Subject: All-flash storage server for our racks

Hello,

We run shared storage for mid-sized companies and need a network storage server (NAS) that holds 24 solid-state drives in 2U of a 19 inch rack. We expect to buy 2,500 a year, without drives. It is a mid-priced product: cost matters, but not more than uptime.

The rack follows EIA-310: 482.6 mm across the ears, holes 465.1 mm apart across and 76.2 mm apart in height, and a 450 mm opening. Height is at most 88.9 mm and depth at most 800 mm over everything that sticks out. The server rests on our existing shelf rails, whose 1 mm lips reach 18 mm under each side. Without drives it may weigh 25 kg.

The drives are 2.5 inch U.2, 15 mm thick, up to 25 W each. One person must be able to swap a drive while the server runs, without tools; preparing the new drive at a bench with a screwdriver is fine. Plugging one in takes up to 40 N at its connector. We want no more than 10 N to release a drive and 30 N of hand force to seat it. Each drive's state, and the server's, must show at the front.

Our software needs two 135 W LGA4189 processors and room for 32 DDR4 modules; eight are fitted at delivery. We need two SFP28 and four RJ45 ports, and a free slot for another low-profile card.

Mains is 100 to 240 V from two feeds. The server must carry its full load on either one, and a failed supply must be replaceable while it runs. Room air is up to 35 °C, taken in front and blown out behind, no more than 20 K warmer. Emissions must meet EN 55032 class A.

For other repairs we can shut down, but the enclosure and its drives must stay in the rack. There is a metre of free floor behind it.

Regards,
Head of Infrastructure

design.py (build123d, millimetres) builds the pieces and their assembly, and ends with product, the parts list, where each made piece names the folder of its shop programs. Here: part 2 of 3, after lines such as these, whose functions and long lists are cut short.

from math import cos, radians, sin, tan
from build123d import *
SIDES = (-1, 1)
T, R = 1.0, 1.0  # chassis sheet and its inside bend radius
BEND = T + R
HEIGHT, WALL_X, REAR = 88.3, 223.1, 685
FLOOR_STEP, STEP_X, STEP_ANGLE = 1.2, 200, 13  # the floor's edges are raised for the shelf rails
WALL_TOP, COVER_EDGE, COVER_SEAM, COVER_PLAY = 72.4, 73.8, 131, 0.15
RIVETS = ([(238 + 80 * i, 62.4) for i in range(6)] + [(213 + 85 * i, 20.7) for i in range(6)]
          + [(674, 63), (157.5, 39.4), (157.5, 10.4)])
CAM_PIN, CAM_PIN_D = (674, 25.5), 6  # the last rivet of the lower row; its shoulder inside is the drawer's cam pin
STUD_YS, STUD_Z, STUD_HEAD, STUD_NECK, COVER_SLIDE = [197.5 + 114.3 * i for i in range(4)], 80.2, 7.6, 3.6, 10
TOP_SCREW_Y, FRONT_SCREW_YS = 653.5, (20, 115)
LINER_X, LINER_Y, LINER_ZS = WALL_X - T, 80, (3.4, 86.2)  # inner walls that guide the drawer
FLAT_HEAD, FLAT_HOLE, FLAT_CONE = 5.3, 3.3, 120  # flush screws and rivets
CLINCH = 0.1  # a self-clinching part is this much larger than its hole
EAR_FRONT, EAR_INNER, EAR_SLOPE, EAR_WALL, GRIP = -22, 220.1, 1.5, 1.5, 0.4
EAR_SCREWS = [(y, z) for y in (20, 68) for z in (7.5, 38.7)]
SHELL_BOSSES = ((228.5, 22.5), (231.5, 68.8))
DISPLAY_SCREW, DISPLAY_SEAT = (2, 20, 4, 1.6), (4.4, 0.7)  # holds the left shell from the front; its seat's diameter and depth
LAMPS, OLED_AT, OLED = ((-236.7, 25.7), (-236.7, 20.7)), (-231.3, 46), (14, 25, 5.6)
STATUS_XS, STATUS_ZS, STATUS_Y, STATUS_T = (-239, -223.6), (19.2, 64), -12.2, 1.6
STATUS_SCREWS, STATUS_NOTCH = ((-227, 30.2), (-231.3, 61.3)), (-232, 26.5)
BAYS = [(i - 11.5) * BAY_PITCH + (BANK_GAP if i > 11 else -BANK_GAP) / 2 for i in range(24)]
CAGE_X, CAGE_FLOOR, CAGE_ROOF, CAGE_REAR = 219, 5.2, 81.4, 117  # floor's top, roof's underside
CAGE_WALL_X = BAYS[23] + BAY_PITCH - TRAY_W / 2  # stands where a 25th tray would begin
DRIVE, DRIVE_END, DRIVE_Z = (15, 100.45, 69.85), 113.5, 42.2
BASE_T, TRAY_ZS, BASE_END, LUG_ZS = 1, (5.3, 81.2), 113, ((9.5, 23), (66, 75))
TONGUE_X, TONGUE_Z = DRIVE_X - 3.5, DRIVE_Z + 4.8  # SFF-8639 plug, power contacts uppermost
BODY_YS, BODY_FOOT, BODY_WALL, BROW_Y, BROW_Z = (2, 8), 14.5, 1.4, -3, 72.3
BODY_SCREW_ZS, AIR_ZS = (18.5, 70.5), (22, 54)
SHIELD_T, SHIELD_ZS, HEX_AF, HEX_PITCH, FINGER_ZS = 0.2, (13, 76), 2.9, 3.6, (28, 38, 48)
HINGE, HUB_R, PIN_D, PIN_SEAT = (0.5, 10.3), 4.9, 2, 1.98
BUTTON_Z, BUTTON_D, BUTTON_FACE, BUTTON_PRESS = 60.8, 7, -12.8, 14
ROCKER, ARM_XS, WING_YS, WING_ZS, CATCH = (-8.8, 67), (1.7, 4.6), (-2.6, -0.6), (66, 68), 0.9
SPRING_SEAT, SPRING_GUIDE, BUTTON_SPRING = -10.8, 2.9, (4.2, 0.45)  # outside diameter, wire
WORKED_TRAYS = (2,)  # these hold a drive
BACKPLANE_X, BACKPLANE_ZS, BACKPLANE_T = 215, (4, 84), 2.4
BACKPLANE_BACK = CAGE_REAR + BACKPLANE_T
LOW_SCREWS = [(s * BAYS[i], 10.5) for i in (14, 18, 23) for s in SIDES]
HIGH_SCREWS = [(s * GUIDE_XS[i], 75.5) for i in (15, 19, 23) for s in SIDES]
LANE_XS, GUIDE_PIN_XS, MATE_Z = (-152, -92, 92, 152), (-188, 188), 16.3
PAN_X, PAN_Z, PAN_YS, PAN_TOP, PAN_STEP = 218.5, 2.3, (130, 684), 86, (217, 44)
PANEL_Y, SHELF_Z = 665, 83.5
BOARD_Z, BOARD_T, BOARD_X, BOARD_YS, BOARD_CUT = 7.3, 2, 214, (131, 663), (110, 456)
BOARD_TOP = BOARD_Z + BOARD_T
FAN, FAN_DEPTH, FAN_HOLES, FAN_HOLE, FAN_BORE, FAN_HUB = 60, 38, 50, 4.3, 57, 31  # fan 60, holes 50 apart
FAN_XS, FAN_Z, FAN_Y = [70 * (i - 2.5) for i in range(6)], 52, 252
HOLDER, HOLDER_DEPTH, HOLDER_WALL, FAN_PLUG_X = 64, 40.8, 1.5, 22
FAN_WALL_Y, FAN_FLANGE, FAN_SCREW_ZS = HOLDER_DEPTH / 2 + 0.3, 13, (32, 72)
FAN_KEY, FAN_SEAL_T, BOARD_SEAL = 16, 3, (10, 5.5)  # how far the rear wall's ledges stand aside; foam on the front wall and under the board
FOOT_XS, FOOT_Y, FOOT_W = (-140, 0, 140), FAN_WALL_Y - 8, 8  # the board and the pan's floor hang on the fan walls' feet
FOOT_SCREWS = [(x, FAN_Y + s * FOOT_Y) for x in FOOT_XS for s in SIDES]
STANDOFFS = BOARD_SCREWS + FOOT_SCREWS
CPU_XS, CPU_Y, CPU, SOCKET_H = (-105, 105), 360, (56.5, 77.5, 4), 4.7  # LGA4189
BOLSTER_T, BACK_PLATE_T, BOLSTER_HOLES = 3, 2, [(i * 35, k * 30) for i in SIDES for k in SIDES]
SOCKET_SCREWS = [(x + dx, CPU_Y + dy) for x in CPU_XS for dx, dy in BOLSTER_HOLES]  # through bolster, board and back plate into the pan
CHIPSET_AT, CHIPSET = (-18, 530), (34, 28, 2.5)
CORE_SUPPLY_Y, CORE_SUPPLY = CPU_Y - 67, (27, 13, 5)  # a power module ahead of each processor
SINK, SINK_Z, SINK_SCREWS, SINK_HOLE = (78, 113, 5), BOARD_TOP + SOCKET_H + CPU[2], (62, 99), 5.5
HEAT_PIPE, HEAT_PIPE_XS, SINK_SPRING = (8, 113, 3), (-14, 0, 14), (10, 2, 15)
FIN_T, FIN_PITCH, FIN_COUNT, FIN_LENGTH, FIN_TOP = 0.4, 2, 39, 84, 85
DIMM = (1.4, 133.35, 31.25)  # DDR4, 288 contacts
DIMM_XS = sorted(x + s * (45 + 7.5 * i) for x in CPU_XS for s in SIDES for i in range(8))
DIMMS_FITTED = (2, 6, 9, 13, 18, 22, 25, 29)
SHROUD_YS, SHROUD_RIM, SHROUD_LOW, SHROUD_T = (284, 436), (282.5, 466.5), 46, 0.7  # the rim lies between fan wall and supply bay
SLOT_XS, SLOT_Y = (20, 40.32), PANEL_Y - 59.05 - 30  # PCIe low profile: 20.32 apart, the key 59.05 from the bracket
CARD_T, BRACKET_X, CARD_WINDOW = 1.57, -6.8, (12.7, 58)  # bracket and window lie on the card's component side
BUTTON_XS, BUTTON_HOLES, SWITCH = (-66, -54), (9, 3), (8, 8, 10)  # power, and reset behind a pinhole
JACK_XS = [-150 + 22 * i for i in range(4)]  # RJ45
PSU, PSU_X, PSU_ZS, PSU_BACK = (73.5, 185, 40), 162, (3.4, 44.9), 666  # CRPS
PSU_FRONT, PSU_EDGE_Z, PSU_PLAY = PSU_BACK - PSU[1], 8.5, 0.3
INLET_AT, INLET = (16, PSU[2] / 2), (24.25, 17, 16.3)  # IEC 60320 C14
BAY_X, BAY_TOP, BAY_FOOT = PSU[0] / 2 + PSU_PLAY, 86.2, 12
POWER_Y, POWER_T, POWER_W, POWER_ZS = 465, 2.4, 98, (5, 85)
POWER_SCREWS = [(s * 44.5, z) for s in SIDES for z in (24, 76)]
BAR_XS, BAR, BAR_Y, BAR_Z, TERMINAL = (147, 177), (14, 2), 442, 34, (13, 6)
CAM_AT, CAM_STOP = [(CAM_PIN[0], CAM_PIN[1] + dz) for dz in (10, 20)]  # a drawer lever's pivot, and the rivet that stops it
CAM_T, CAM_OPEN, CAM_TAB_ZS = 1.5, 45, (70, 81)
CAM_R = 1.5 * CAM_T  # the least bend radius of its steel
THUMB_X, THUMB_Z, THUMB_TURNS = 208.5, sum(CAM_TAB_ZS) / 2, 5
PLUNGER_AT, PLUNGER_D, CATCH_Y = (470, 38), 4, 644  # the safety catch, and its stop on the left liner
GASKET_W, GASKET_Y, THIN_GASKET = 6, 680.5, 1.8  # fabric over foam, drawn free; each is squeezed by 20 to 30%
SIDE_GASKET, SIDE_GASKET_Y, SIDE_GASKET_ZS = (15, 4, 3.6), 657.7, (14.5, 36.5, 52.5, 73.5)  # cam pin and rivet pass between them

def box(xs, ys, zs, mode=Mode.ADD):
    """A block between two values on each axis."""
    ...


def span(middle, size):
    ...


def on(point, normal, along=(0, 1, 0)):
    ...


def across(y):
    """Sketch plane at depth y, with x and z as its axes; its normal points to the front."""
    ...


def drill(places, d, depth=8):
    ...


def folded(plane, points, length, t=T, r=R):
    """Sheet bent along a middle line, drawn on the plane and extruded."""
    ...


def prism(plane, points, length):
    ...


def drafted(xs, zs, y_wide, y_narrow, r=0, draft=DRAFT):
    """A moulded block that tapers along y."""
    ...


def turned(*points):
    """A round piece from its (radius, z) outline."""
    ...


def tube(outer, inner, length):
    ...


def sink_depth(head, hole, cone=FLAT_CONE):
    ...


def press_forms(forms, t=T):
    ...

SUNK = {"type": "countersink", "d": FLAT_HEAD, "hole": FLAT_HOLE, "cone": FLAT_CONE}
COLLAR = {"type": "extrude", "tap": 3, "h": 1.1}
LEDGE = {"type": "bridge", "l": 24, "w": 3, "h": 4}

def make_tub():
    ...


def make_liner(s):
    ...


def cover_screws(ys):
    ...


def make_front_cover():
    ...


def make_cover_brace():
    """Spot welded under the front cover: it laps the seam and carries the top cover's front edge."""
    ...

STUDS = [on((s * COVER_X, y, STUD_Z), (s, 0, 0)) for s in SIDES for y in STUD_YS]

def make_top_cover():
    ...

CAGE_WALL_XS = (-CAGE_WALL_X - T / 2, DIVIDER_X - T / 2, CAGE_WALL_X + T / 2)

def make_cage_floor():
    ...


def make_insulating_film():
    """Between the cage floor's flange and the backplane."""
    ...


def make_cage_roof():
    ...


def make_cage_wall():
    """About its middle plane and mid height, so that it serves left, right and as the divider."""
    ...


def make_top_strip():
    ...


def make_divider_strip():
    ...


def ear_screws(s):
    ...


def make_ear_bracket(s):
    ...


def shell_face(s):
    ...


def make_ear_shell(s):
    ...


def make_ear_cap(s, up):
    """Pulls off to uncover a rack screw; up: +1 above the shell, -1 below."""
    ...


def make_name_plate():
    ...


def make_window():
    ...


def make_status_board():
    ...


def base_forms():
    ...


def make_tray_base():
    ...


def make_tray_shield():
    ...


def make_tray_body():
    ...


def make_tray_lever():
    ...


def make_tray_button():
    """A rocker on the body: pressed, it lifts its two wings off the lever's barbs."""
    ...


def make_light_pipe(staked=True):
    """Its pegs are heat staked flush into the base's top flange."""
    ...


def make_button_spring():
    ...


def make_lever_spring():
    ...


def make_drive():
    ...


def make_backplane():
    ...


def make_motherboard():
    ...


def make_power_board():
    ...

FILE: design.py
# Drawer

FAN_SCREW_YS = [FAN_Y + s * (FAN_WALL_Y + FAN_FLANGE - 5) for s in SIDES]
PLUNGER_COLLAR = {"type": "extrude", "tap": 6, "h": 1.5}


def pan_forms():
    return [(SUNK, [on((s * PAN_X, y, z), (s, 0, 0)) for s in SIDES for y in FAN_SCREW_YS for z in FAN_SCREW_ZS]),
            (PLUNGER_COLLAR, [on((T - PAN_X, *PLUNGER_AT), (1, 0, 0))])]


def make_drawer_pan():
    x, z, (y0, y1) = PAN_X - T / 2, PAN_Z + T / 2, PAN_YS
    with BuildPart() as pan:
        add(folded(across(y1), [(-x, PAN_TOP), (-x, z), (x, z), (x, PAN_TOP)], y1 - y0))
        box(span(0, 2 * WALL_X), (y0, PAN_STEP[0]), (PAN_STEP[1], PAN_TOP), Mode.SUBTRACT)  # clear of the covers' brace
        box(span(0, 2 * WALL_X), (PANEL_Y + T / 2, y1), (CAM_TAB_ZS[0] - 1.7, PAN_TOP), Mode.SUBTRACT)  # the levers' tabs swing here
        drill([on((s * x, *rivet), (1, 0, 0)) for s in SIDES for rivet in (CAM_AT, CAM_STOP)], 3.1)
        drill([(x, y, z) for x, y in STANDOFFS + SOCKET_SCREWS], 4.2)
        press_forms(pan_forms())
    return pan.part


PANEL_XS = (T - PAN_X, PSU_X - BAY_X - T)
CARD_SCREWS = [(x + BRACKET_X, PANEL_Y + 6) for x in SLOT_XS]
JACK = (16, 21, 13.5)
GRILLE, GRILLE_PITCH = 4.8, 6  # square vent holes
GRILLES = (((-99, 53), (34, 9)), ((-183, 17), (8, 3)), ((-21, 17), (8, 3)), ((83, 44), (11, 12)))  # middle, count


def panel_forms():
    return [(COLLAR, [on((x, y, SHELF_Z - T), (0, 0, -1)) for x, y in CARD_SCREWS] + [on((-THUMB_X, PANEL_Y, THUMB_Z), (0, -1, 0), (1, 0, 0))])]


def make_rear_panel():
    (x0, x1), y, z0, z1 = PANEL_XS, PANEL_Y + T / 2, PAN_Z + 1.5 * T, SHELF_Z - T / 2
    with BuildPart() as panel:
        add(folded(Plane.YZ.offset(x0 + BEND), [(PAN_YS[1], z1), (y, z1), (y, z0), (y + 12, z0)], x1 - x0 - 2 * BEND))
        for x, s in ((x0 + T / 2, 1), (x1 - T / 2, -1)):
            add(folded(Plane.XY.offset(12), [(x + s * 5, y), (x, y), (x, y - 12)], 64))
        with Locations(*[(x, y, BOARD_TOP + JACK[2] / 2) for x in JACK_XS]):
            Box(JACK[0] - 1, 2 * T, JACK[2] - 1, mode=Mode.SUBTRACT)
        with Locations(*[(x + BRACKET_X, y, 47) for x in SLOT_XS]):
            Box(CARD_WINDOW[0], 2 * T, CARD_WINDOW[1], mode=Mode.SUBTRACT)
        for x, d in zip(BUTTON_XS, BUTTON_HOLES):
            drill([on((x, y, BOARD_TOP + SWITCH[2] / 2), (0, 1, 0), (1, 0, 0))], d)
        press_forms(panel_forms())
        for middle, count in GRILLES:
            with Locations(across(y).location * Pos(*middle)), GridLocations(GRILLE_PITCH, GRILLE_PITCH, *count):
                Box(GRILLE, GRILLE, 2 * T, mode=Mode.SUBTRACT)
    return panel.part


def fan_wall_forms(rear):
    at = lambda x, z, along: on((x, -FAN_WALL_Y, z), (0, 1, 0), along)
    posts = [x + s * (HOLDER / 2 + 1.25) for x in FAN_XS for s in SIDES]
    return [(COLLAR, [on((s * (PAN_X - 2 * T - 0.1), FAN_SCREW_YS[0] - FAN_Y, z), (-s, 0, 0)) for s in SIDES for z in FAN_SCREW_ZS]),
            ({**LEDGE, "l": 40, "w": 1.8}, [at(x, FAN_Z, (0, 0, 1)) for x in posts]),
            (LEDGE, [at(x + FAN_KEY * rear, FAN_Z - HOLDER / 2 - LEDGE["w"] / 2 + 0.15, (1, 0, 0)) for x in FAN_XS])]


def make_fan_wall(rear=False):
    """About the middle of the fans. The rear one is turned round, and its ledges bar the plug of a fan that is put in backward."""
    x, y, z0, top = PAN_X - 1.5 * T - 0.1, -FAN_WALL_Y - T / 2, BOARD_TOP + BEND, PAN_TOP - T / 2
    ramp = [] if rear else [(y - 17, top - 8 * tan(radians(20)))]  # lifts the cover as the drawer goes in
    with BuildPart() as wall:
        add(folded(Plane.XY.offset(z0), [(-x, y - FAN_FLANGE), (-x, y), (x, y), (x, y - FAN_FLANGE)], PAN_TOP - BEND - z0))
        add(folded(Plane.YZ.offset(BEND - x), [(y, PAN_TOP - 6), (y, top), (y - 9, top), *ramp], 2 * (x - BEND)))
        for fx in FOOT_XS:
            add(folded(Plane.YZ.offset(fx - FOOT_W / 2), [(y, z0 + 2), (y, BOARD_TOP + T / 2), (FOOT_W / 2 - FOOT_Y, BOARD_TOP + T / 2)], FOOT_W))
            drill([(fx, -FOOT_Y, BOARD_TOP)], 3.5)
        drill([on((fx, y, FAN_Z), (0, 1, 0), (1, 0, 0)) for fx in FAN_XS], FAN_BORE, 2 * T)
        press_forms(fan_wall_forms(rear))
    return wall.part


FAN_SEAL_Y = FAN_Y - FAN_WALL_Y - T


def make_fan_seal():
    """Foam on the front fan wall: it shuts the slits at its guides, and presses on the motherboard."""
    with BuildPart() as seal:
        box(span(0, 2 * BOARD_X), (FAN_SEAL_Y - FAN_SEAL_T, FAN_SEAL_Y), (BOARD_TOP - 0.8, PAN_TOP - BEND))
        drill([on((x, FAN_SEAL_Y, FAN_Z), (0, 1, 0), (1, 0, 0)) for x in FAN_XS], FAN_BORE)
    return seal.part


def make_board_seal():
    """Foam under the motherboard, drawn free."""
    with BuildPart() as seal:
        box(span(0, 2 * (PAN_X - BEND)), span(FAN_Y, BOARD_SEAL[0]), (PAN_Z + T, PAN_Z + T + BOARD_SEAL[1]))
    return seal.part


FAN_CORNERS = [(i * FAN_HOLES / 2, k * FAN_HOLES / 2) for i in SIDES for k in SIDES]
HOLDER_FLOOR = HOLDER_WALL - HOLDER_DEPTH / 2
FAN_RIVETS, FAN_PEGS, FAN_RIVET_HEAD, FAN_PEG_D = FAN_CORNERS[1:3], FAN_CORNERS[::3], 7, 3.8  # the pegs only place the fan for riveting
PLUG_SCREW, PLUG_PEG = [(FAN_PLUG_X + s * 2.8, -HOLDER / 2 - 2.6) for s in SIDES]


def holder_hollow():
    size = span(0, HOLDER - 2 * HOLDER_WALL)
    return drafted(size, size, HOLDER_DEPTH / 2, HOLDER_FLOOR, 2.5, 0.5)


def holder_notches():
    """Two for fingers on top, and one below for the leads."""
    with BuildPart() as notches:
        for x, w, z in ((-19, 16, HOLDER / 2), (19, 16, HOLDER / 2), (FAN_PLUG_X, 6, -HOLDER / 2)):
            add(drafted(span(x, w + 3), span(z, 11), HOLDER_DEPTH / 2, -12, 0, 3))
    return notches.part


def make_fan_holder():
    y0 = -HOLDER_DEPTH / 2
    with BuildPart() as holder:
        for end in (y0, -y0):
            add(drafted(span(0, HOLDER), span(0, HOLDER), 0, end, 4, 0.5))
            add(drafted(span(0, 1.5), (HOLDER / 2 - 1, PAN_TOP - FAN_Z), 0, end, 0, 0.5))  # under the cover, it keeps the plug in its socket
        box(span(FAN_PLUG_X, 12), (y0, HOLDER_FLOOR), (-HOLDER / 2 - 5.5, 1 - HOLDER / 2))  # carries the plug
        add(drafted(span(FAN_PLUG_X, 12), (-HOLDER / 2 - 0.2, 1 - HOLDER / 2), y0, 0, 0, 0.5))
        add(holder_hollow(), mode=Mode.SUBTRACT)
        drill([on((0, y0, 0), (0, 1, 0), (1, 0, 0))], FAN_BORE)
        add(holder_notches(), mode=Mode.SUBTRACT)
        for places, d in ((FAN_PEGS, FAN_PEG_D), ([PLUG_PEG], 2)):
            with Locations(*[on((x, HOLDER_FLOOR, z), (0, 1, 0), (1, 0, 0)) for x, z in places]):
                add(turned((0, 0), (d / 2 - 0.05, 0), (d / 2 - 0.1, 2.6), (d / 2 - 0.4, 3), (0, 3)))
        press_forms([({**SUNK, "d": head, "hole": hole}, [on((x, y0, z), (0, -1, 0), (1, 0, 0)) for x, z in places])
                     for head, hole, places in ((FAN_RIVET_HEAD, FAN_HOLE, FAN_RIVETS), (4.4, 2.4, [PLUG_SCREW]))], HOLDER_WALL)
    return holder.part

def bay_forms():
    wall = lambda s, y, z, along: on((s * BAY_X, y, z), (-s, 0, 0), along)
    return [(COLLAR, [on((x, POWER_Y + T, h), (0, 1, 0), (1, 0, 0)) for x, h in POWER_SCREWS]
             + [on((THUMB_X - PSU_X, PSU_BACK - T, THUMB_Z), (0, -1, 0), (1, 0, 0))]),
            ({**LEDGE, "l": 16, "h": 2.5}, [wall(s, PSU_FRONT - LEDGE["w"] / 2, h + 26, (0, 0, 1)) for s in SIDES for h in PSU_ZS])]


LATCH_Y, LATCH_Z = PSU_BACK - 9, 20


def make_supply_bay():
    """Two CRPS bays, one above the other, about their middle plane."""
    x, z0, z1, y0 = BAY_X + T / 2, PAN_Z + 1.5 * T, BAY_TOP - T / 2, POWER_Y + T / 2
    foot, side = BAY_X + BAY_FOOT, PAN_X - T - PSU_X - 0.3
    with BuildPart() as bay:
        add(folded(across(PSU_BACK - BEND), [(-foot, z0), (-x, z0), (-x, z1), (x, z1), (x, z0), (foot, z0)], PSU_BACK - POWER_Y - 2 * BEND))
        for s in SIDES:
            add(folded(Plane.XY.offset(18), [(s * x, y0 + 5), (s * x, y0), (s * (POWER_W / 2 + 0.5), y0)], 64))
        add(folded(Plane.XY.offset(7), [(x, PSU_BACK - 5), (x, PSU_BACK - T / 2), (side, PSU_BACK - T / 2)], 76))
        for z in PSU_ZS:
            box((BAY_X, BAY_X + T), (LATCH_Y - 6, LATCH_Y + 0.3), span(z + LATCH_Z, 9), Mode.SUBTRACT)  # latch seat
            box(span(0, 2 * foot), (POWER_Y + 5.5, PSU_FRONT - 5), span(z + 21, 28), Mode.SUBTRACT)  # air inlets
        press_forms(bay_forms())
    return bay.part


def make_supply_shelf():
    with BuildPart() as shelf:
        box(span(0, 2 * BAY_X), (PSU_FRONT, PSU_BACK - BEND), (PSU_ZS[1] - 0.1 - T, PSU_ZS[1] - 0.1))
    return shelf.part


def make_drawer_lever(s):
    """Its fork rolls on the cam pin: it seats the drawer, and parts the connectors again. Open, its horn lies on a rivet,
    the short prong clears the pin and the long one meets it."""
    x, (y, z), w, tab = s * (PAN_X + 0.3 + CAM_T / 2), CAM_AT, CAM_PIN_D / 2 + 0.2, PANEL_Y + T + CAM_T / 2
    low, high = (h - z for h in CAM_TAB_ZS)
    horn = [tuple(Vector(*corner).rotate(Axis.Z, CAM_OPEN))[:2] for corner in ((-2.5, 6.5), (-2.5, 12.5), (-7, 12.5))]
    with BuildPart() as lever:
        with BuildSketch(Plane((x, y, z), (0, 1, 0), (1, 0, 0))) as arm:
            Polygon((-7.5, -3), (-7.5, -12), (-w, -12), (-w, -6.5), (w, -6.5), (w, -16), (8, -16), (11, 0), (11, high), (-2, high),
                    (-2, low), (w, low), (w, 6.2), (-2.5, 6.4), *horn, align=None)
            fillet([v for v in arm.sketch_local.vertices() if v.X != -2], 1)
            Circle(2.6, mode=Mode.SUBTRACT)
        extrude(amount=CAM_T / 2, both=True)
        add(folded(Plane.XY.offset(z + low), [(x, y), (x, tab), (s * (THUMB_X - 5), tab)], high - low, CAM_T, CAM_R))
        drill([on((s * THUMB_X, tab, THUMB_Z), (0, 1, 0), (1, 0, 0))], 5.6)
    return lever.part

SINK_CORNERS = [(i * SINK_SCREWS[0] / 2, k * SINK_SCREWS[1] / 2) for i in SIDES for k in SIDES]


def make_sink_base():
    with BuildPart() as base:
        box(span(0, SINK[0]), span(0, SINK[1]), (0, SINK[2]))
        for x in HEAT_PIPE_XS:
            box(span(x, HEAT_PIPE[0] + 0.1), span(0, SINK[1]), (SINK[2] - HEAT_PIPE[2], SINK[2]), Mode.SUBTRACT)
        drill([(x, y, 0) for x, y in SINK_CORNERS], SINK_HOLE, 2 * SINK[2])
    return base.part


FIN_HEIGHT = FIN_TOP - SINK_Z - SINK[2]
FIN_STACK = (FIN_COUNT - 1) * FIN_PITCH + FIN_T


def make_fin_stack():
    """Zipped plates, stacked along z; their flanges close the foot and the top."""
    with BuildPart() as stack:
        box(span(0, FIN_LENGTH), (0, FIN_HEIGHT), (0, FIN_STACK))
        with Locations(*[(0, FIN_HEIGHT / 2, (FIN_PITCH + FIN_T) / 2 + i * FIN_PITCH) for i in range(FIN_COUNT - 1)]):
            Box(FIN_LENGTH, FIN_HEIGHT - 2 * FIN_T, FIN_PITCH - FIN_T, mode=Mode.SUBTRACT)
    return stack.part


def make_sink_spring():
    outer, wire, length = SINK_SPRING
    return tube(outer, outer - 2 * wire, length)


def shroud_form(inset):
    """Three pockets that hang over the memory and send the air through the sinks."""
    (y0, y1), edge, top = SHROUD_YS, SINK[0] / 2 + 2.5, FIN_TOP + inset
    banks = ((-BOARD_X + 6, CPU_XS[0] - edge), (CPU_XS[0] + edge, CPU_XS[1] - edge), (CPU_XS[1] + edge, BOARD_X - 6))
    with BuildPart() as pockets:
        for x0, x1 in banks:
            with BuildPart() as pocket:
                for z, side, ramp in ((top, 0, 0), (SHROUD_LOW + inset, 4, 30)):
                    with BuildSketch(Plane.XY.offset(z)):
                        with Locations(((x0 + x1) / 2, (y0 + y1 + ramp) / 2)):
                            RectangleRounded(x1 - x0 - 2 * (side + inset), y1 - y0 - 12 - ramp - 2 * (side + inset), 10 - inset)
                loft(ruled=True)
                fillet(pocket.edges().group_by(Axis.Z)[0], 6 - inset)
    return pockets.part


def make_air_shroud():
    with BuildPart() as shroud:
        box(span(0, 2 * BOARD_X), SHROUD_RIM, (FIN_TOP, FIN_TOP + SHROUD_T))
        add(shroud_form(0))
        add(shroud_form(SHROUD_T), mode=Mode.SUBTRACT)
    return shroud.part


BAR_BACK, BAR_FOOT = POWER_Y - POWER_T - TERMINAL[1], BOARD_TOP + TERMINAL[1]


def make_bus_bar():
    (w, t) = BAR
    with BuildPart() as bar:
        add(folded(Plane.YZ.offset(-w / 2), [(BAR_Y - 7, BAR_FOOT + t / 2), (BAR_BACK - t / 2, BAR_FOOT + t / 2), (BAR_BACK - t / 2, BAR_Z + 7)], w, t, t))
        drill([(0, BAR_Y, BAR_FOOT), on((0, BAR_BACK, BAR_Z), (0, 1, 0), (1, 0, 0))], 5)
    return bar.part


# Bought parts

def pan_screw(d, length, head, high, point=0.3):
    return turned((0, high), (0.3 * head, high), (head / 2, 0.45 * high), (head / 2, 0), (d / 2, 0),
                  (d / 2, point - length), (d / 2 - 0.3, -length), (0, -length))


def flat_screw(d, length, head):
    with BuildPart() as screw:
        add(turned((0, 0), (head / 2, 0), (d / 2, -sink_depth(head, d)), (d / 2, 0.3 - length), (d / 2 - 0.3, -length), (0, -length)))
        for a in (0, 90):  # cross recess
            Box(0.7 * d, 0.6, 2, rotation=(0, 0, a), mode=Mode.SUBTRACT)
    return screw.part


def make_rivet(d, head, grip):
    """A countersunk blind rivet, as set."""
    r = d / 2
    return turned((1, 0), (head / 2, 0), (r, -sink_depth(head, d)), (r, -grip), (r + 0.7, -grip), (r + 0.7, -grip - 1),
                  (r + 0.1, -grip - 2.1), (0, -grip - 2.1), (0, -1), (1, -1))


def make_bar_screw():
    with BuildPart() as screw:
        add(tube(9, 4, 1.8))  # its captive spring washer and plain washer
        add(Pos(0, 0, 1.8) * pan_screw(4, 8, 8, 3.1))
    return screw.part


def make_cover_stud():
    head, under = (STUD_HEAD + CLINCH) / 2, -2 * T - COVER_PLAY - 0.2
    return turned((0, 0), (head, 0), (head, -T), (STUD_NECK / 2, -T), (STUD_NECK / 2, under),
                  (3.2, under), (3.2, under - 0.5), (2.8, under - 0.9), (0, under - 0.9))


def make_pin(d, length):
    return turned((0, 0), (d / 2 - 0.2, 0), (d / 2, 0.2), (d / 2, length - 0.2), (d / 2 - 0.2, length), (0, length))


def make_cam_pin():
    """A shoulder rivet through tub and liner, as set."""
    r, end = CAM_PIN_D / 2, PAN_X + 0.3 - WALL_X
    return turned((0, 0), (FLAT_HEAD / 2, 0), (FLAT_HOLE / 2, -sink_depth(FLAT_HEAD, FLAT_HOLE)), (FLAT_HOLE / 2, -2 * T),
                  (r, -2 * T), (r, end + 0.2), (r - 0.2, end), (0, end))


def make_gasket(long, wide, high):
    """A strip of D section along x."""
    w, c = wide / 2, min(high, wide / 2) / 2
    return prism(Plane.YZ.offset(-long / 2), [(-w, 0), (w, 0), (w, high - c), (w - 1.5, high), (1.5 - w, high), (-w, high - c)], long)


def make_lever_rivet():
    shoulder = CAM_T + 0.4
    return turned((0, -T - 0.8), (2.4, -T - 0.8), (2.4, -T), (1.5, -T), (1.5, 0), (2.5, 0), (2.5, shoulder),
                  (4, shoulder), (4, shoulder + 0.4), (0, shoulder + 0.4))


def make_lamp():
    long = STATUS_Y - STATUS_T - EAR_FRONT
    return turned((0, 0), (1.4, 0), (1.4, 1.2), (1, 1.2), (1, long), (0, long))


def make_ferrule():
    return turned((1.55, -CAM_T), (2.8 + CLINCH / 2, -CAM_T), (2.8 + CLINCH / 2, 0), (3.6, 0), (3.6, 5), (1.55, 5))


def make_thumb_screw():
    """It locks a drawer lever; the knob stands out behind the chassis."""
    tip, top = -CAM_T - 2.4, 23.5
    with BuildPart() as screw:
        add(turned((0, top), (4.6, top), (5, top - 0.4), (5, 1), (3.8, 1), (3.8, 5), (1.5, 5), (1.5, tip + 0.3), (1.2, tip), (0, tip)))
        with Locations((0, 0, top)):
            for a in (0, 90):  # cross recess
                Box(4.5, 1, 4, rotation=(0, 0, a), mode=Mode.SUBTRACT)
    return screw.part


def make_plunger_body():
    bore, collar = PLUNGER_D / 2 + 0.05, PLUNGER_COLLAR["h"]
    return turned((bore, -T), (3, -T), (3, collar), (5, collar), (5, 12), (bore, 12))


def make_plunger():
    """It rides on the liner, and meets the stop there when the drawer is a third out."""
    r, tip = PLUNGER_D / 2, PAN_X - LINER_X
    return turned((0, tip), (r - 0.5, tip), (r, tip + 0.5), (r, 13.2), (4, 13.2), (4, 17), (6, 18), (6, 20), (0, 20))


def make_sink_screw():
    top = SINK[2] + SINK_SPRING[2]
    return turned((0, top + 3), (5.5, top + 3), (5.5, top), (2.5, top), (2.5, -0.5), (2, -0.5), (2, -5.2), (1.7, -5.5), (0, -5.5))


def block(xs, ys, zs, *hollows):
    with BuildPart() as part:
        box(xs, ys, zs)
        for hollow in hollows:
            box(*hollow, Mode.SUBTRACT)
    return part.part


def funnel(xs, zs, y, lead):
    """The lead-in of a socket's mouth at y; it opens to the front, or with a negative lead to the rear."""
    a = abs(lead)
    return drafted((xs[0] - a, xs[1] + a), (zs[0] - a, zs[1] + a), y, y + lead, 0, 45)


def make_drive_socket():
    slot, mouth = (span(TONGUE_X, 1.5), span(TONGUE_Z, 34)), DRIVE_END - 4.7
    with BuildPart() as socket:
        box(span(TONGUE_X, 5.6), (mouth, CAGE_REAR), span(TONGUE_Z, 42.6))
        box(slot[0], (mouth, DRIVE_END + 0.5), slot[1], Mode.SUBTRACT)
        add(funnel(*slot, mouth, 1.2), mode=Mode.SUBTRACT)
    return socket.part


def make_header(w):
    """On the back of the backplane: a shroud for the motherboard's plug."""
    mouth, room = BOARD_YS[0] - 1, (span(0, w + 0.4), span(MATE_Z, 10.4))
    with BuildPart() as header:
        box(span(0, w + 4), (BACKPLANE_BACK, mouth), span(MATE_Z, 14))
        box(room[0], (BACKPLANE_BACK + 3, mouth), room[1], Mode.SUBTRACT)
        add(funnel(*room, mouth, -1.2), mode=Mode.SUBTRACT)
    return header.part


def make_plug(w, nose):
    with BuildPart() as plug:
        box(span(0, w), (BOARD_YS[0], BOARD_YS[0] + 20), (BOARD_TOP, MATE_Z + 5))
        box(span(0, w), (BOARD_YS[0] - nose, BOARD_YS[0]), span(MATE_Z, 10))
    return plug.part


def make_guide_pin():
    return turned((0, -BACKPLANE_T), (1.55, -BACKPLANE_T), (1.55, 0), (3.5, 0), (3.5, 3), (2, 3), (2, 22), (0.5, 26), (0, 26))


def make_guide_socket():
    with BuildPart() as socket:
        box(span(0, 11), (BOARD_YS[0], BOARD_YS[0] + 20), (BOARD_TOP, MATE_Z + 5))
        with Locations(on((0, BOARD_YS[0], MATE_Z), (0, 1, 0), (1, 0, 0))):
            add(turned((0, 0), (4.4, 0), (2.8, 1.6), (2.8, 20), (0, 20)), mode=Mode.SUBTRACT)
    return socket.part


def make_fan():
    with BuildPart() as fan:
        with BuildSketch(Plane.XY, Plane.XY.offset(FAN_DEPTH - 4)):
            RectangleRounded(FAN, FAN, 4.2)
        extrude(amount=4)
        add(tube(FAN - 0.4, FAN_BORE, FAN_DEPTH))
        Cylinder(FAN_BORE / 2, 2 * FAN_DEPTH, mode=Mode.SUBTRACT)
        add(turned((0, 0), (FAN_HUB / 2, 0), (FAN_HUB / 2, 34), (FAN_HUB / 2 - 3, 37), (0, 37)))
        with PolarLocations((FAN_HUB + FAN_BORE) / 4, 3):  # struts
            Box((FAN_BORE - FAN_HUB) / 2 + 2, 2.5, 6, align=(Align.CENTER, Align.CENTER, Align.MIN))
        with Locations((0, 0, 22)), PolarLocations(20, 7):  # blades
            Box(14, 22, 1.2, rotation=(55, 0, 0))
        drill([(x, y, 0) for x, y in FAN_CORNERS], FAN_HOLE, 2 * FAN_DEPTH)
    return fan.part


def make_fan_plug():
    y0, z1 = HOLDER_FLOOR, -HOLDER / 2 - 0.3
    with BuildPart() as plug:
        box(span(FAN_PLUG_X, 12), (y0, y0 + 8), (z1 - 5.2, z1))
        box(span(FAN_PLUG_X, 8), span(y0 + 5, 3), (z1 - 9, z1 - 5.2))
        chamfer(plug.edges().group_by(Axis.Z)[0], 0.9)
        for (x, z), d in ((PLUG_PEG, 2), (PLUG_SCREW, 1.8)):
            drill([on((x, y0, z), (0, 1, 0), (1, 0, 0))], d, 15)
    return plug.part


def make_fan_socket():
    z, y = BOARD_TOP - FAN_Z, HOLDER_FLOOR + 5
    return block(span(FAN_PLUG_X, 11), span(y, 6), (z, z + 4.8), (span(FAN_PLUG_X, 8.3), span(y, 3.3), (z + 1, z + 5)))


def make_cpu_socket():
    with BuildPart() as socket:
        box(span(0, SINK[0]), span(0, SINK[1]), (0, BOLSTER_T))
        box(span(0, CPU[0] + 5), span(0, CPU[1] + 5), (0, SOCKET_H + 1.5))
        box(span(0, CPU[0] + 0.2), span(0, CPU[1] + 0.2), (SOCKET_H, SOCKET_H + 2), Mode.SUBTRACT)
        with Locations(*[(x, y, 0) for x, y in SINK_CORNERS]):
            add(tube(9, 4, SOCKET_H + CPU[2] - 0.5))
        drill([(x, y, 2) for x, y in SINK_CORNERS], 4, 3)
        drill([(x, y, 0) for x, y in BOLSTER_HOLES], 3.4)
    return socket.part


def make_back_plate():
    with BuildPart() as plate:
        add(block(span(0, SINK[0]), span(0, SINK[1]), (-BACK_PLATE_T, 0), (span(0, 34), span(0, 28), (-BACK_PLATE_T, 0))))
        drill([(x, y, 0) for x, y in BOLSTER_HOLES], 3.4)
    return plate.part


def make_small_sink(length):
    return block(span(0, CHIPSET[0]), span(0, length), (0, 25), *[(span(3.3 * (i - 4.5), 2.3), span(0, 40), (3, 25)) for i in range(10)])


def make_switch():
    w, deep, high = SWITCH
    with BuildPart() as switch:
        box(span(0, w), (-3 - deep, -3), (0, high))
        with Locations(on((0, -1.5, high / 2), (0, 1, 0), (1, 0, 0))):
            Cylinder(3.5, 3)
    return switch.part


def make_dimm_socket():
    return block(span(0, 6.4), span(0, 142), (0, 20), (span(0, 7), span(0, 128), (6.2, 20)),
                 (span(0, DIMM[0] + 0.1), span(0, DIMM[1] + 0.2), (2.4, 20)))


def make_dimm():
    with BuildPart() as module:
        box(span(0, DIMM[0]), span(0, DIMM[1]), (0, DIMM[2]))
        box(span(0, 3.8), span(0, 122), (7, 29))
    return module.part


CARD_Z = BOARD_TOP + 3.4


def make_card_socket():
    return block(span(0, 7.5), span(SLOT_Y, 89), (BOARD_TOP, BOARD_TOP + 11), (span(0, 1.7), span(SLOT_Y, 85), (CARD_Z, 30)))


def make_slot_blank():
    """PCIe low-profile bracket, 79.2 x 18.42 x 0.86."""
    t = 0.86
    with BuildPart() as blank:
        add(folded(Plane.YZ.offset(BRACKET_X - 18.42 / 2), [(PANEL_Y - t / 2, SHELF_Z - 79.2), (PANEL_Y - t / 2, SHELF_Z + t / 2), (PANEL_Y + 10.5, SHELF_Z + t / 2)],
                   18.42, t, 0.5))
        drill([(BRACKET_X, CARD_SCREWS[0][1], SHELF_Z)], 3.5)
    return blank.part


def make_network_card():
    """PCIe low profile, 68.9 x 167.65, with two SFP28 cages, 14 x 8.95."""
    back, face = PANEL_Y - 0.86, -CARD_T / 2
    with BuildPart() as card:
        add(make_slot_blank())
        box(span(0, CARD_T), (back - 167.65, back), (CARD_Z + 8.3, CARD_Z + 68.9))
        box(span(0, CARD_T), span(SLOT_Y + 20, 44), (CARD_Z, CARD_Z + 9))
        box((-12, 0), span(back - 90, 45), (30, 70))
        for z in (36, 58):
            box((face - 9.25, 0), (PANEL_Y - 49.1, back), span(z, 14.6))
            box((face - 8.95, face), (PANEL_Y - 48.8, PANEL_Y), span(z, 14), Mode.SUBTRACT)
            box((face - 5.4, face), (PANEL_Y - 47.6, PANEL_Y - 38.4), span(z, 11.2))  # the cage's connector
            box(span(face - 2.75, 1.3), (PANEL_Y - 44.4, PANEL_Y - 38.4), span(z, 9.4), Mode.SUBTRACT)
    return card.part


def make_jack():
    """RJ45: 11.9 x 6.8, latch slots 6.3 and 4.06."""
    z = 1.5
    return block(span(0, JACK[0]), (-JACK[1], 0), (0, JACK[2]), (span(0, 11.9), (-12, 0), (z, z + 6.8)), (span(0, 6.3), (-12, 0), (z, z + 8.4)),
                 (span(0, 4.06), (-12, 0), (z, z + 10.2)), (span(0, 6.3), (-12, -2.4), (z, z + 10.2)))


def make_inlet():
    """IEC 60320 C14: three blades in a well with two cut corners."""
    (x, z), (w, deep, h) = INLET_AT, INLET
    well = [(-w / 2, -h / 2), (w / 2, -h / 2), (w / 2, h / 2 - 4.5), (w / 2 - 4.5, h / 2), (4.5 - w / 2, h / 2), (-w / 2, h / 2 - 4.5)]
    with BuildPart() as inlet:
        box(span(x, w + 3), (-deep - 2, 0), span(z, h + 3))
        add(prism(across(0), [(x + dx, z + dz) for dx, dz in well], deep), mode=Mode.SUBTRACT)
        for dx, dz, tall in ((-7, -2, 12), (7, -2, 12), (0, 2, 15)):
            box(span(x + dx, 2), (-deep, tall - deep), span(z + dz, 4))
    return inlet.part


def make_power_supply():
    """CRPS, 185 x 73.5 x 40, with its card edge and handle; the rear face is y = 0."""
    w, long, h = PSU
    with BuildPart() as supply:
        box(span(0, w), (-long, 0), (0, h))
        box(span(0, 62), (-long - 11, -long), span(PSU_EDGE_Z, 1.57))
        box(span(0, w - 6), (-long, -30), (PSU_EDGE_Z + 6, h - 2), Mode.SUBTRACT)  # the air's way to its fan
        drill([on((-17, -15, h / 2), (0, 1, 0), (1, 0, 0))], 35, 32)
        add(folded(Plane.YZ.offset(-21), [(-1, 1.6), (23.7, 1.6), (23.7, h - 1.6), (-1, h - 1.6)], 8, 3, 3))  # upright, clear of the mains plug
        box(span(INLET_AT[0], INLET[0] + 3), (-INLET[1] - 2, 0), span(INLET_AT[1], INLET[2] + 3), Mode.SUBTRACT)
        box((w / 2 - 5.5, w / 2), (-15, 0), span(LATCH_Z, 8.3), Mode.SUBTRACT)
    return supply.part


def make_supply_latch():
    x, y = PSU[0] / 2 - 0.3, LATCH_Y - PSU_BACK
    return folded(Plane.XY.offset(LATCH_Z - 4), [(x - 2, -14.8), (x + 1.6, y - 1.4), (x + 1.6, y - 0.25), (x - 0.5, y - 0.25), (x - 0.5, 16)], 8, 0.5, 0.2)


def make_supply_socket():
    slot, mouth = (span(0, 63), span(PSU_EDGE_Z, 1.9)), PSU_FRONT - 2
    with BuildPart() as socket:
        box(span(0, 68), (POWER_Y, mouth), span(PSU_EDGE_Z, 9))
        box(slot[0], (PSU_FRONT - 11.5, mouth), slot[1], Mode.SUBTRACT)
        add(funnel(*slot, mouth, -1.5), mode=Mode.SUBTRACT)
    return socket.part


def make_terminal():
    with BuildPart() as terminal:
        box(span(0, TERMINAL[0]), span(0, TERMINAL[0]), (0, TERMINAL[1]))
        drill([(0, 0, TERMINAL[1])], 4, 2 * TERMINAL[1] - 1)
    return terminal.part

def at(x=0, y=0, z=0, turn=(0, 0, 0)):
    return Location((x, y, z), turn)


def facing(x, y, z, way):
    """A place whose z axis points to the front (-1) or the rear (+1)."""
    return at(x, y, z, (-90 * way, 0, 0))


def outward(s, x, y, z):
    return at(s * x, y, z, (0, 90 * s, 0))


if __name__ == "__main__":
    m3_flat, m3, tapping, tapping_flat = flat_screw(3, 4, FLAT_HEAD), pan_screw(3, 5, 5.6, 2.4), pan_screw(2.2, 6.5, 4.2, 1.8, 1.7), flat_screw(2.2, 8, 4.4)
    cage_wall, terminal = make_cage_wall(), make_terminal()
    thumbs = [facing(s * THUMB_X, PANEL_Y + T + CAM_T, THUMB_Z, 1) for s in SIDES]
    shelf_x, shelf_w, shelf_gasket = sum(PANEL_XS) / 2, PANEL_XS[1] - PANEL_XS[0] - 2 * BEND, 4.75
    cage_z, lug_y = (CAGE_FLOOR + CAGE_ROOF) / 2, BODY_YS[1] + SHIELD_T + BASE_T
    fans = [at(x, FAN_Y, FAN_Z) for x in FAN_XS]
    sink_corners = [(x + dx, CPU_Y + dy) for x in CPU_XS for dx, dy in SINK_CORNERS]
    each = lambda piece, places: [place * piece for place in places]
    in_bays = lambda piece, *places: [at(x) * place * piece for x in BAYS for place in places or [at()]]
    assembly = Compound(children=[
        at() * make_tub(),  # Tub-1
        at() * make_liner(-1),  # Left liner-1
        at() * make_liner(1),  # Right liner-1
        *each(make_rivet(3.2, FLAT_HEAD, 2 * T), [outward(s, WALL_X, y, z) for s in SIDES for y, z in RIVETS]),  # Rivet
        *each(make_cam_pin(), [outward(s, WALL_X, *CAM_PIN) for s in SIDES]),  # Cam pin
        at() * make_cage_floor(),  # Cage floor-1
        at() * make_cage_roof(),  # Cage roof-1
        *[at(x, 0, cage_z, (0, 180 * (x < CAGE_WALL_X), 0)) * cage_wall for x in CAGE_WALL_XS],  # Cage wall
        at() * make_top_strip(),  # Top strip-1
        at() * make_divider_strip(),  # Divider strip-1
        at() * make_front_cover(),  # Front cover-1
        at() * make_cover_brace(),  # Cover brace-1
        at() * make_top_cover(),  # Top cover-1

        at(0, FAN_SEAL_Y - 4.5, HEIGHT - T, (180, 0, 0)) * make_gasket(2 * BOARD_X, GASKET_W, THIN_GASKET),  # Cover gasket-1
        *each(make_cover_stud(), STUDS),  # Cover stud
        *each(m3_flat, cover_screws([*FRONT_SCREW_YS, TOP_SCREW_Y])),  # Cover screw
        at() * make_ear_bracket(-1),  # Left ear bracket-1
        at() * make_ear_bracket(1),  # Right ear bracket-1
        *each(pan_screw(4, 5, 9, 1.7), [outward(s, WALL_X, y, z) for s in SIDES for y, z in EAR_SCREWS]),  # Ear screw
        at() * make_ear_shell(-1),  # Left ear shell-1
        at() * make_ear_shell(1),  # Right ear shell-1
        *each(tapping_flat, ear_screws(1)),  # Shell screw
        *each(pan_screw(*DISPLAY_SCREW), [facing(-x, shell_face(-1) + DISPLAY_SEAT[1], z, -1) for x, z in SHELL_BOSSES]),  # Display screw
        at() * make_ear_cap(-1, 1),  # Upper left cap-1
        at() * make_ear_cap(-1, -1),  # Lower left cap-1
        at() * make_ear_cap(1, 1),  # Upper right cap-1
        at() * make_ear_cap(1, -1),  # Lower right cap-1
        at() * make_name_plate(),  # Name plate-1
        at() * make_window(),  # Display window-1
        facing(0, STATUS_Y, 0, -1) * make_status_board(),  # Status board-1
        facing(OLED_AT[0], STATUS_Y - STATUS_T, OLED_AT[1], -1) * Box(*OLED, align=(Align.CENTER, Align.CENTER, Align.MIN)),  # Display-1
        facing(LAMPS[0][0], STATUS_Y - STATUS_T, LAMPS[0][1], -1) * make_lamp(),  # Blue LED-1
        facing(LAMPS[1][0], STATUS_Y - STATUS_T, LAMPS[1][1], -1) * make_lamp(),  # Green LED-1
        *each(tapping, [facing(x, STATUS_Y, z, 1) for x, z in STATUS_SCREWS]),  # Status screw
        *in_bays(make_tray_base()),  # Tray base
        *in_bays(make_tray_shield()),  # Tray shield
        *in_bays(make_tray_body()),  # Tray body
        *in_bays(make_tray_lever()),  # Tray lever
        *in_bays(make_tray_button()),  # Tray button
        *in_bays(make_light_pipe()),  # Light pipe
        *in_bays(make_button_spring(), facing(0, SPRING_SEAT, BUTTON_Z, 1)),  # Button spring
        *in_bays(make_lever_spring(), at(0, *HINGE)),  # Lever spring
        *in_bays(make_pin(PIN_D, 16), outward(1, -8, *HINGE)),  # Lever pin
        *in_bays(make_pin(PIN_D, 8), outward(1, -4, *ROCKER)),  # Button pin
        *in_bays(tapping, *[facing(0, lug_y, z, 1) for z in BODY_SCREW_ZS]),  # Tray screw
        *each(make_drive(), [at(BAYS[n - 1]) for n in WORKED_TRAYS]),  # Drive
        *each(m3_flat, [at(BAYS[n - 1]) * place for n in WORKED_TRAYS for place in base_forms()[0][1]]),  # Drive screw
        at() * make_insulating_film(),  # Insulating film-1
        facing(0, BACKPLANE_BACK, 0, -1) * make_backplane(),  # Backplane-1
        *each(m3, [facing(x, BACKPLANE_BACK, z, 1) for x, z in LOW_SCREWS + HIGH_SCREWS]),  # Backplane screw
        *in_bays(make_drive_socket()),  # Drive socket
        *each(make_header(36), [at(x) for x in LANE_XS]),  # Lane header
        at() * make_header(44),  # Power header-1
        *each(make_guide_pin(), [facing(x, BACKPLANE_BACK, MATE_Z, 1) for x in GUIDE_PIN_XS]),  # Guide pin
        at() * make_drawer_pan(),  # Drawer pan-1
        at() * make_rear_panel(),  # Rear panel-1
        at(PSU_X) * make_supply_bay(),  # Supply bay-1
        at(PSU_X) * make_supply_shelf(),  # Supply shelf-1
        at() * make_drawer_lever(-1),  # Left drawer lever-1
        at() * make_drawer_lever(1),  # Right drawer lever-1
        *each(make_lever_rivet(), [outward(s, PAN_X, *rivet) for s in SIDES for rivet in (CAM_AT, CAM_STOP)]),  # Lever rivet
        *each(make_ferrule(), thumbs),  # Captive screw ferrule
        *each(make_thumb_screw(), thumbs),  # Captive screw
        at(shelf_x, GASKET_Y, SHELF_Z) * make_gasket(shelf_w, GASKET_W, shelf_gasket),  # Top gasket-1
        *each(make_gasket(10, GASKET_W, shelf_gasket), [at(shelf_x + s * (shelf_w - 10) / 2, GASKET_Y - GASKET_W - 0.2, SHELF_Z) for s in SIDES]),  # Corner gasket
        at(PSU_X, PSU_BACK - BEND - GASKET_W / 2, BAY_TOP) * make_gasket(2 * (BAY_X - R), GASKET_W, THIN_GASKET),  # Bay gasket-1
        at(0, GASKET_Y, PAN_Z, (180, 0, 0)) * make_gasket(2 * STEP_X - 8, GASKET_W, THIN_GASKET),  # Floor gasket-1
        *each(make_gasket(*SIDE_GASKET), [outward(s, PAN_X, SIDE_GASKET_Y, z) for s in SIDES for z in SIDE_GASKET_ZS]),  # Side gasket
        outward(1, T - PAN_X, *PLUNGER_AT) * make_plunger_body(),  # Safety catch body-1
        outward(1, T - PAN_X, *PLUNGER_AT) * make_plunger(),  # Safety catch-1
        *each(tube(4.2, 3, BOARD_Z - PAN_Z), [at(x, y, PAN_Z) for x, y in STANDOFFS]),  # Standoff
        *each(tube(4.2, 3, BOARD_Z - BACK_PLATE_T - PAN_Z), [at(x, y, PAN_Z) for x, y in SOCKET_SCREWS]),  # Short standoff
        at() * make_board_seal(),  # Board seal-1
        *each(make_back_plate(), [at(x, CPU_Y, BOARD_Z) for x in CPU_XS]),  # Back plate
        at(z=BOARD_Z) * make_motherboard(),  # Motherboard-1
        *each(pan_screw(3, 10, 5.6, 2.4), [at(x, y, BOARD_TOP + BOLSTER_T) for x, y in SOCKET_SCREWS]),  # Socket screw
        at(*CHIPSET_AT, BOARD_TOP + CHIPSET[2] / 2) * Box(*CHIPSET),  # Chipset-1
        at(*CHIPSET_AT, BOARD_TOP + CHIPSET[2]) * make_small_sink(CHIPSET[0]),  # Chipset heat sink-1
        *each(Box(*CORE_SUPPLY), [at(x, CORE_SUPPLY_Y, BOARD_TOP + CORE_SUPPLY[2] / 2) for x in CPU_XS]),  # Power module
        *each(make_small_sink(16), [at(x, CORE_SUPPLY_Y, BOARD_TOP + CORE_SUPPLY[2]) for x in CPU_XS]),  # Module heat sink
        at(BUTTON_XS[0], PANEL_Y, BOARD_TOP) * make_switch(),  # Power button-1
        at(BUTTON_XS[1], PANEL_Y, BOARD_TOP) * make_switch(),  # Reset button-1
        *each(pan_screw(3, 6, 5.6, 2.4), [at(x, y, BOARD_TOP + T * ((x, y) in FOOT_SCREWS)) for x, y in STANDOFFS]),  # Board screw
        *each(make_plug(36, 5), [at(x) for x in LANE_XS]),  # Lane plug
        at() * make_plug(44, 7),  # Power plug-1
        *each(make_guide_socket(), [at(x) for x in GUIDE_PIN_XS]),  # Guide socket
        *each(make_cpu_socket(), [at(x, CPU_Y, BOARD_TOP) for x in CPU_XS]),  # Processor socket
        *each(Box(*CPU), [at(x, CPU_Y, SINK_Z - CPU[2] / 2) for x in CPU_XS]),  # Processor
        *each(make_sink_base(), [at(x, CPU_Y, SINK_Z) for x in CPU_XS]),  # Heat sink base
        *each(Box(*HEAT_PIPE), [at(x + dx, CPU_Y, SINK_Z + SINK[2] - HEAT_PIPE[2] / 2) for x in CPU_XS for dx in HEAT_PIPE_XS]),  # Heat pipe
        *each(make_fin_stack(), [on((x - FIN_STACK / 2, CPU_Y, SINK_Z + SINK[2]), (1, 0, 0)) for x in CPU_XS]),  # Heat sink fins
        *each(make_sink_spring(), [at(x, y, SINK_Z + SINK[2]) for x, y in sink_corners]),  # Sink spring
        *each(make_sink_screw(), [at(x, y, SINK_Z) for x, y in sink_corners]),  # Sink screw
        *each(make_dimm_socket(), [at(x, CPU_Y, BOARD_TOP) for x in DIMM_XS]),  # Memory socket
        *each(make_dimm(), [at(DIMM_XS[i], CPU_Y, BOARD_TOP + 2.4) for i in DIMMS_FITTED]),  # Memory module
        at() * make_air_shroud(),  # Air shroud-1
        *each(make_card_socket(), [at(x) for x in SLOT_XS]),  # Card socket
        at(SLOT_XS[0]) * make_network_card(),  # Network card-1
        at(SLOT_XS[1]) * make_slot_blank(),  # Slot blank-1
        *each(m3, [at(x, y, SHELF_Z + 0.86) for x, y in CARD_SCREWS]),  # Card screw
        *each(make_jack(), [at(x, PANEL_Y, BOARD_TOP) for x in JACK_XS]),  # Network jack
        at(0, FAN_Y) * make_fan_wall(),  # Fan wall-1
        at(0, FAN_Y, 0, (0, 0, 180)) * make_fan_wall(rear=True),  # Rear fan wall-1
        at() * make_fan_seal(),  # Fan seal-1
        *each(m3_flat, pan_forms()[0][1]),  # Fan wall screw
        *each(make_fan_holder(), fans),  # Fan holder
        *each(make_fan(), [fan * facing(0, HOLDER_FLOOR + FAN_DEPTH, 0, -1) for fan in fans]),  # Fan
        *each(make_rivet(4, FAN_RIVET_HEAD, HOLDER_WALL + 4), [fan * facing(x, -HOLDER_DEPTH / 2, z, -1) for fan in fans for x, z in FAN_RIVETS]),  # Fan rivet
        *each(make_fan_plug(), fans),  # Fan plug
        *each(tapping_flat, [fan * facing(PLUG_SCREW[0], -HOLDER_DEPTH / 2, PLUG_SCREW[1], -1) for fan in fans]),  # Plug screw
        *each(make_fan_socket(), fans),  # Fan socket
        facing(PSU_X, POWER_Y, 0, -1) * make_power_board(),  # Power board-1
        *each(m3, [facing(PSU_X + x, POWER_Y - POWER_T, z, -1) for x, z in POWER_SCREWS]),  # Power board screw
        *each(make_supply_socket(), [at(PSU_X, 0, z) for z in PSU_ZS]),  # Supply socket
        *[facing(x, POWER_Y - POWER_T, BAR_Z, -1) * terminal for x in BAR_XS],  # Upper terminal
        *[at(x, BAR_Y, BOARD_TOP) * terminal for x in BAR_XS],  # Lower terminal
        *each(make_bus_bar(), [at(x) for x in BAR_XS]),  # Bus bar
        *each(make_bar_screw(), [facing(x, BAR_BACK - BAR[1], BAR_Z, -1) for x in BAR_XS] + [at(x, BAR_Y, BAR_FOOT + BAR[1]) for x in BAR_XS]),  # Bar screw
        *each(make_power_supply(), [at(PSU_X, PSU_BACK, z) for z in PSU_ZS]),  # Power supply
        *each(make_inlet(), [at(PSU_X, PSU_BACK, z) for z in PSU_ZS]),  # Supply inlet
        *each(make_supply_latch(), [at(PSU_X, PSU_BACK, z) for z in PSU_ZS]),  # Supply latch
    ])

    def made(name, material, finish, **more):
        return {name: {"folder": name.lower().replace(" ", "_"), "material": material, "finish": finish, **more}}

    def bought(name, what, finish=None, material=None, grams=None, **more):
        sheet = {"bought": what, "finish": finish, "material": material, "grams": grams, **more}
        return {name: {key: value for key, value in sheet.items() if value}}

    def thread(d, pitch, z0, z1, male=True, x=0, y=0):
        return {"male": male, "d": d, "pitch": pitch, "from": [x, y, z0], "to": [x, y, z1]}

    def all_of(name, count, first=1):
        return [f"{name}-{i}" for i in range(first, first + count)]

    def put(copies, way, travel, **more):
        return {"put": [copies] if isinstance(copies, str) else copies, "from": way, "travel": travel, **more}

    def group(name, first, *steps):
        return {"group": name, "steps": [{"put": [first]}, *steps]}

    def from_sides(name, count, travel):
        return [put(all_of(name, count, 1 + count * k), [s, 0, 0], travel) for k, s in enumerate(SIDES)]

    UP, DOWN, AHEAD, BEHIND, LEFT, RIGHT = [0, 0, 1], [0, 0, -1], [0, -1, 0], [0, 1, 0], [-1, 0, 0], [1, 0, 0]
    STEEL, PLASTIC, BLACK, ZINC = "galvanised steel DX51D", "PC-ABS V0", "#343436 plastic", "zinc steel"
    flat_m3 = dict(what="thin countersunk screw M3 x 4, 120 degrees, cross recess, thread lock", finish=ZINC, material="steel", grams=0.3, threads=[thread(3, 0.5, -0.7, -4)])
    connector = lambda name, what, grams: bought(name, what, "black plastic", "LCP V0", grams)
    power_terminal = dict(what="press-fit power terminal M4, 100 A", finish="tin", material="brass", grams=4, threads=[thread(4, 0.7, TERMINAL[1], 0.5, False)])
    PSU_UNIT = "CRPS power supply 185 x 73.5 x 40, 100-240 V in, 12 V 1200 W out, with fuse and fan"
    CAPTIVE, PLUNGER = "captive panel screw M3, knurled", "sprung index plunger M6, pin 4"
    pieces = {}
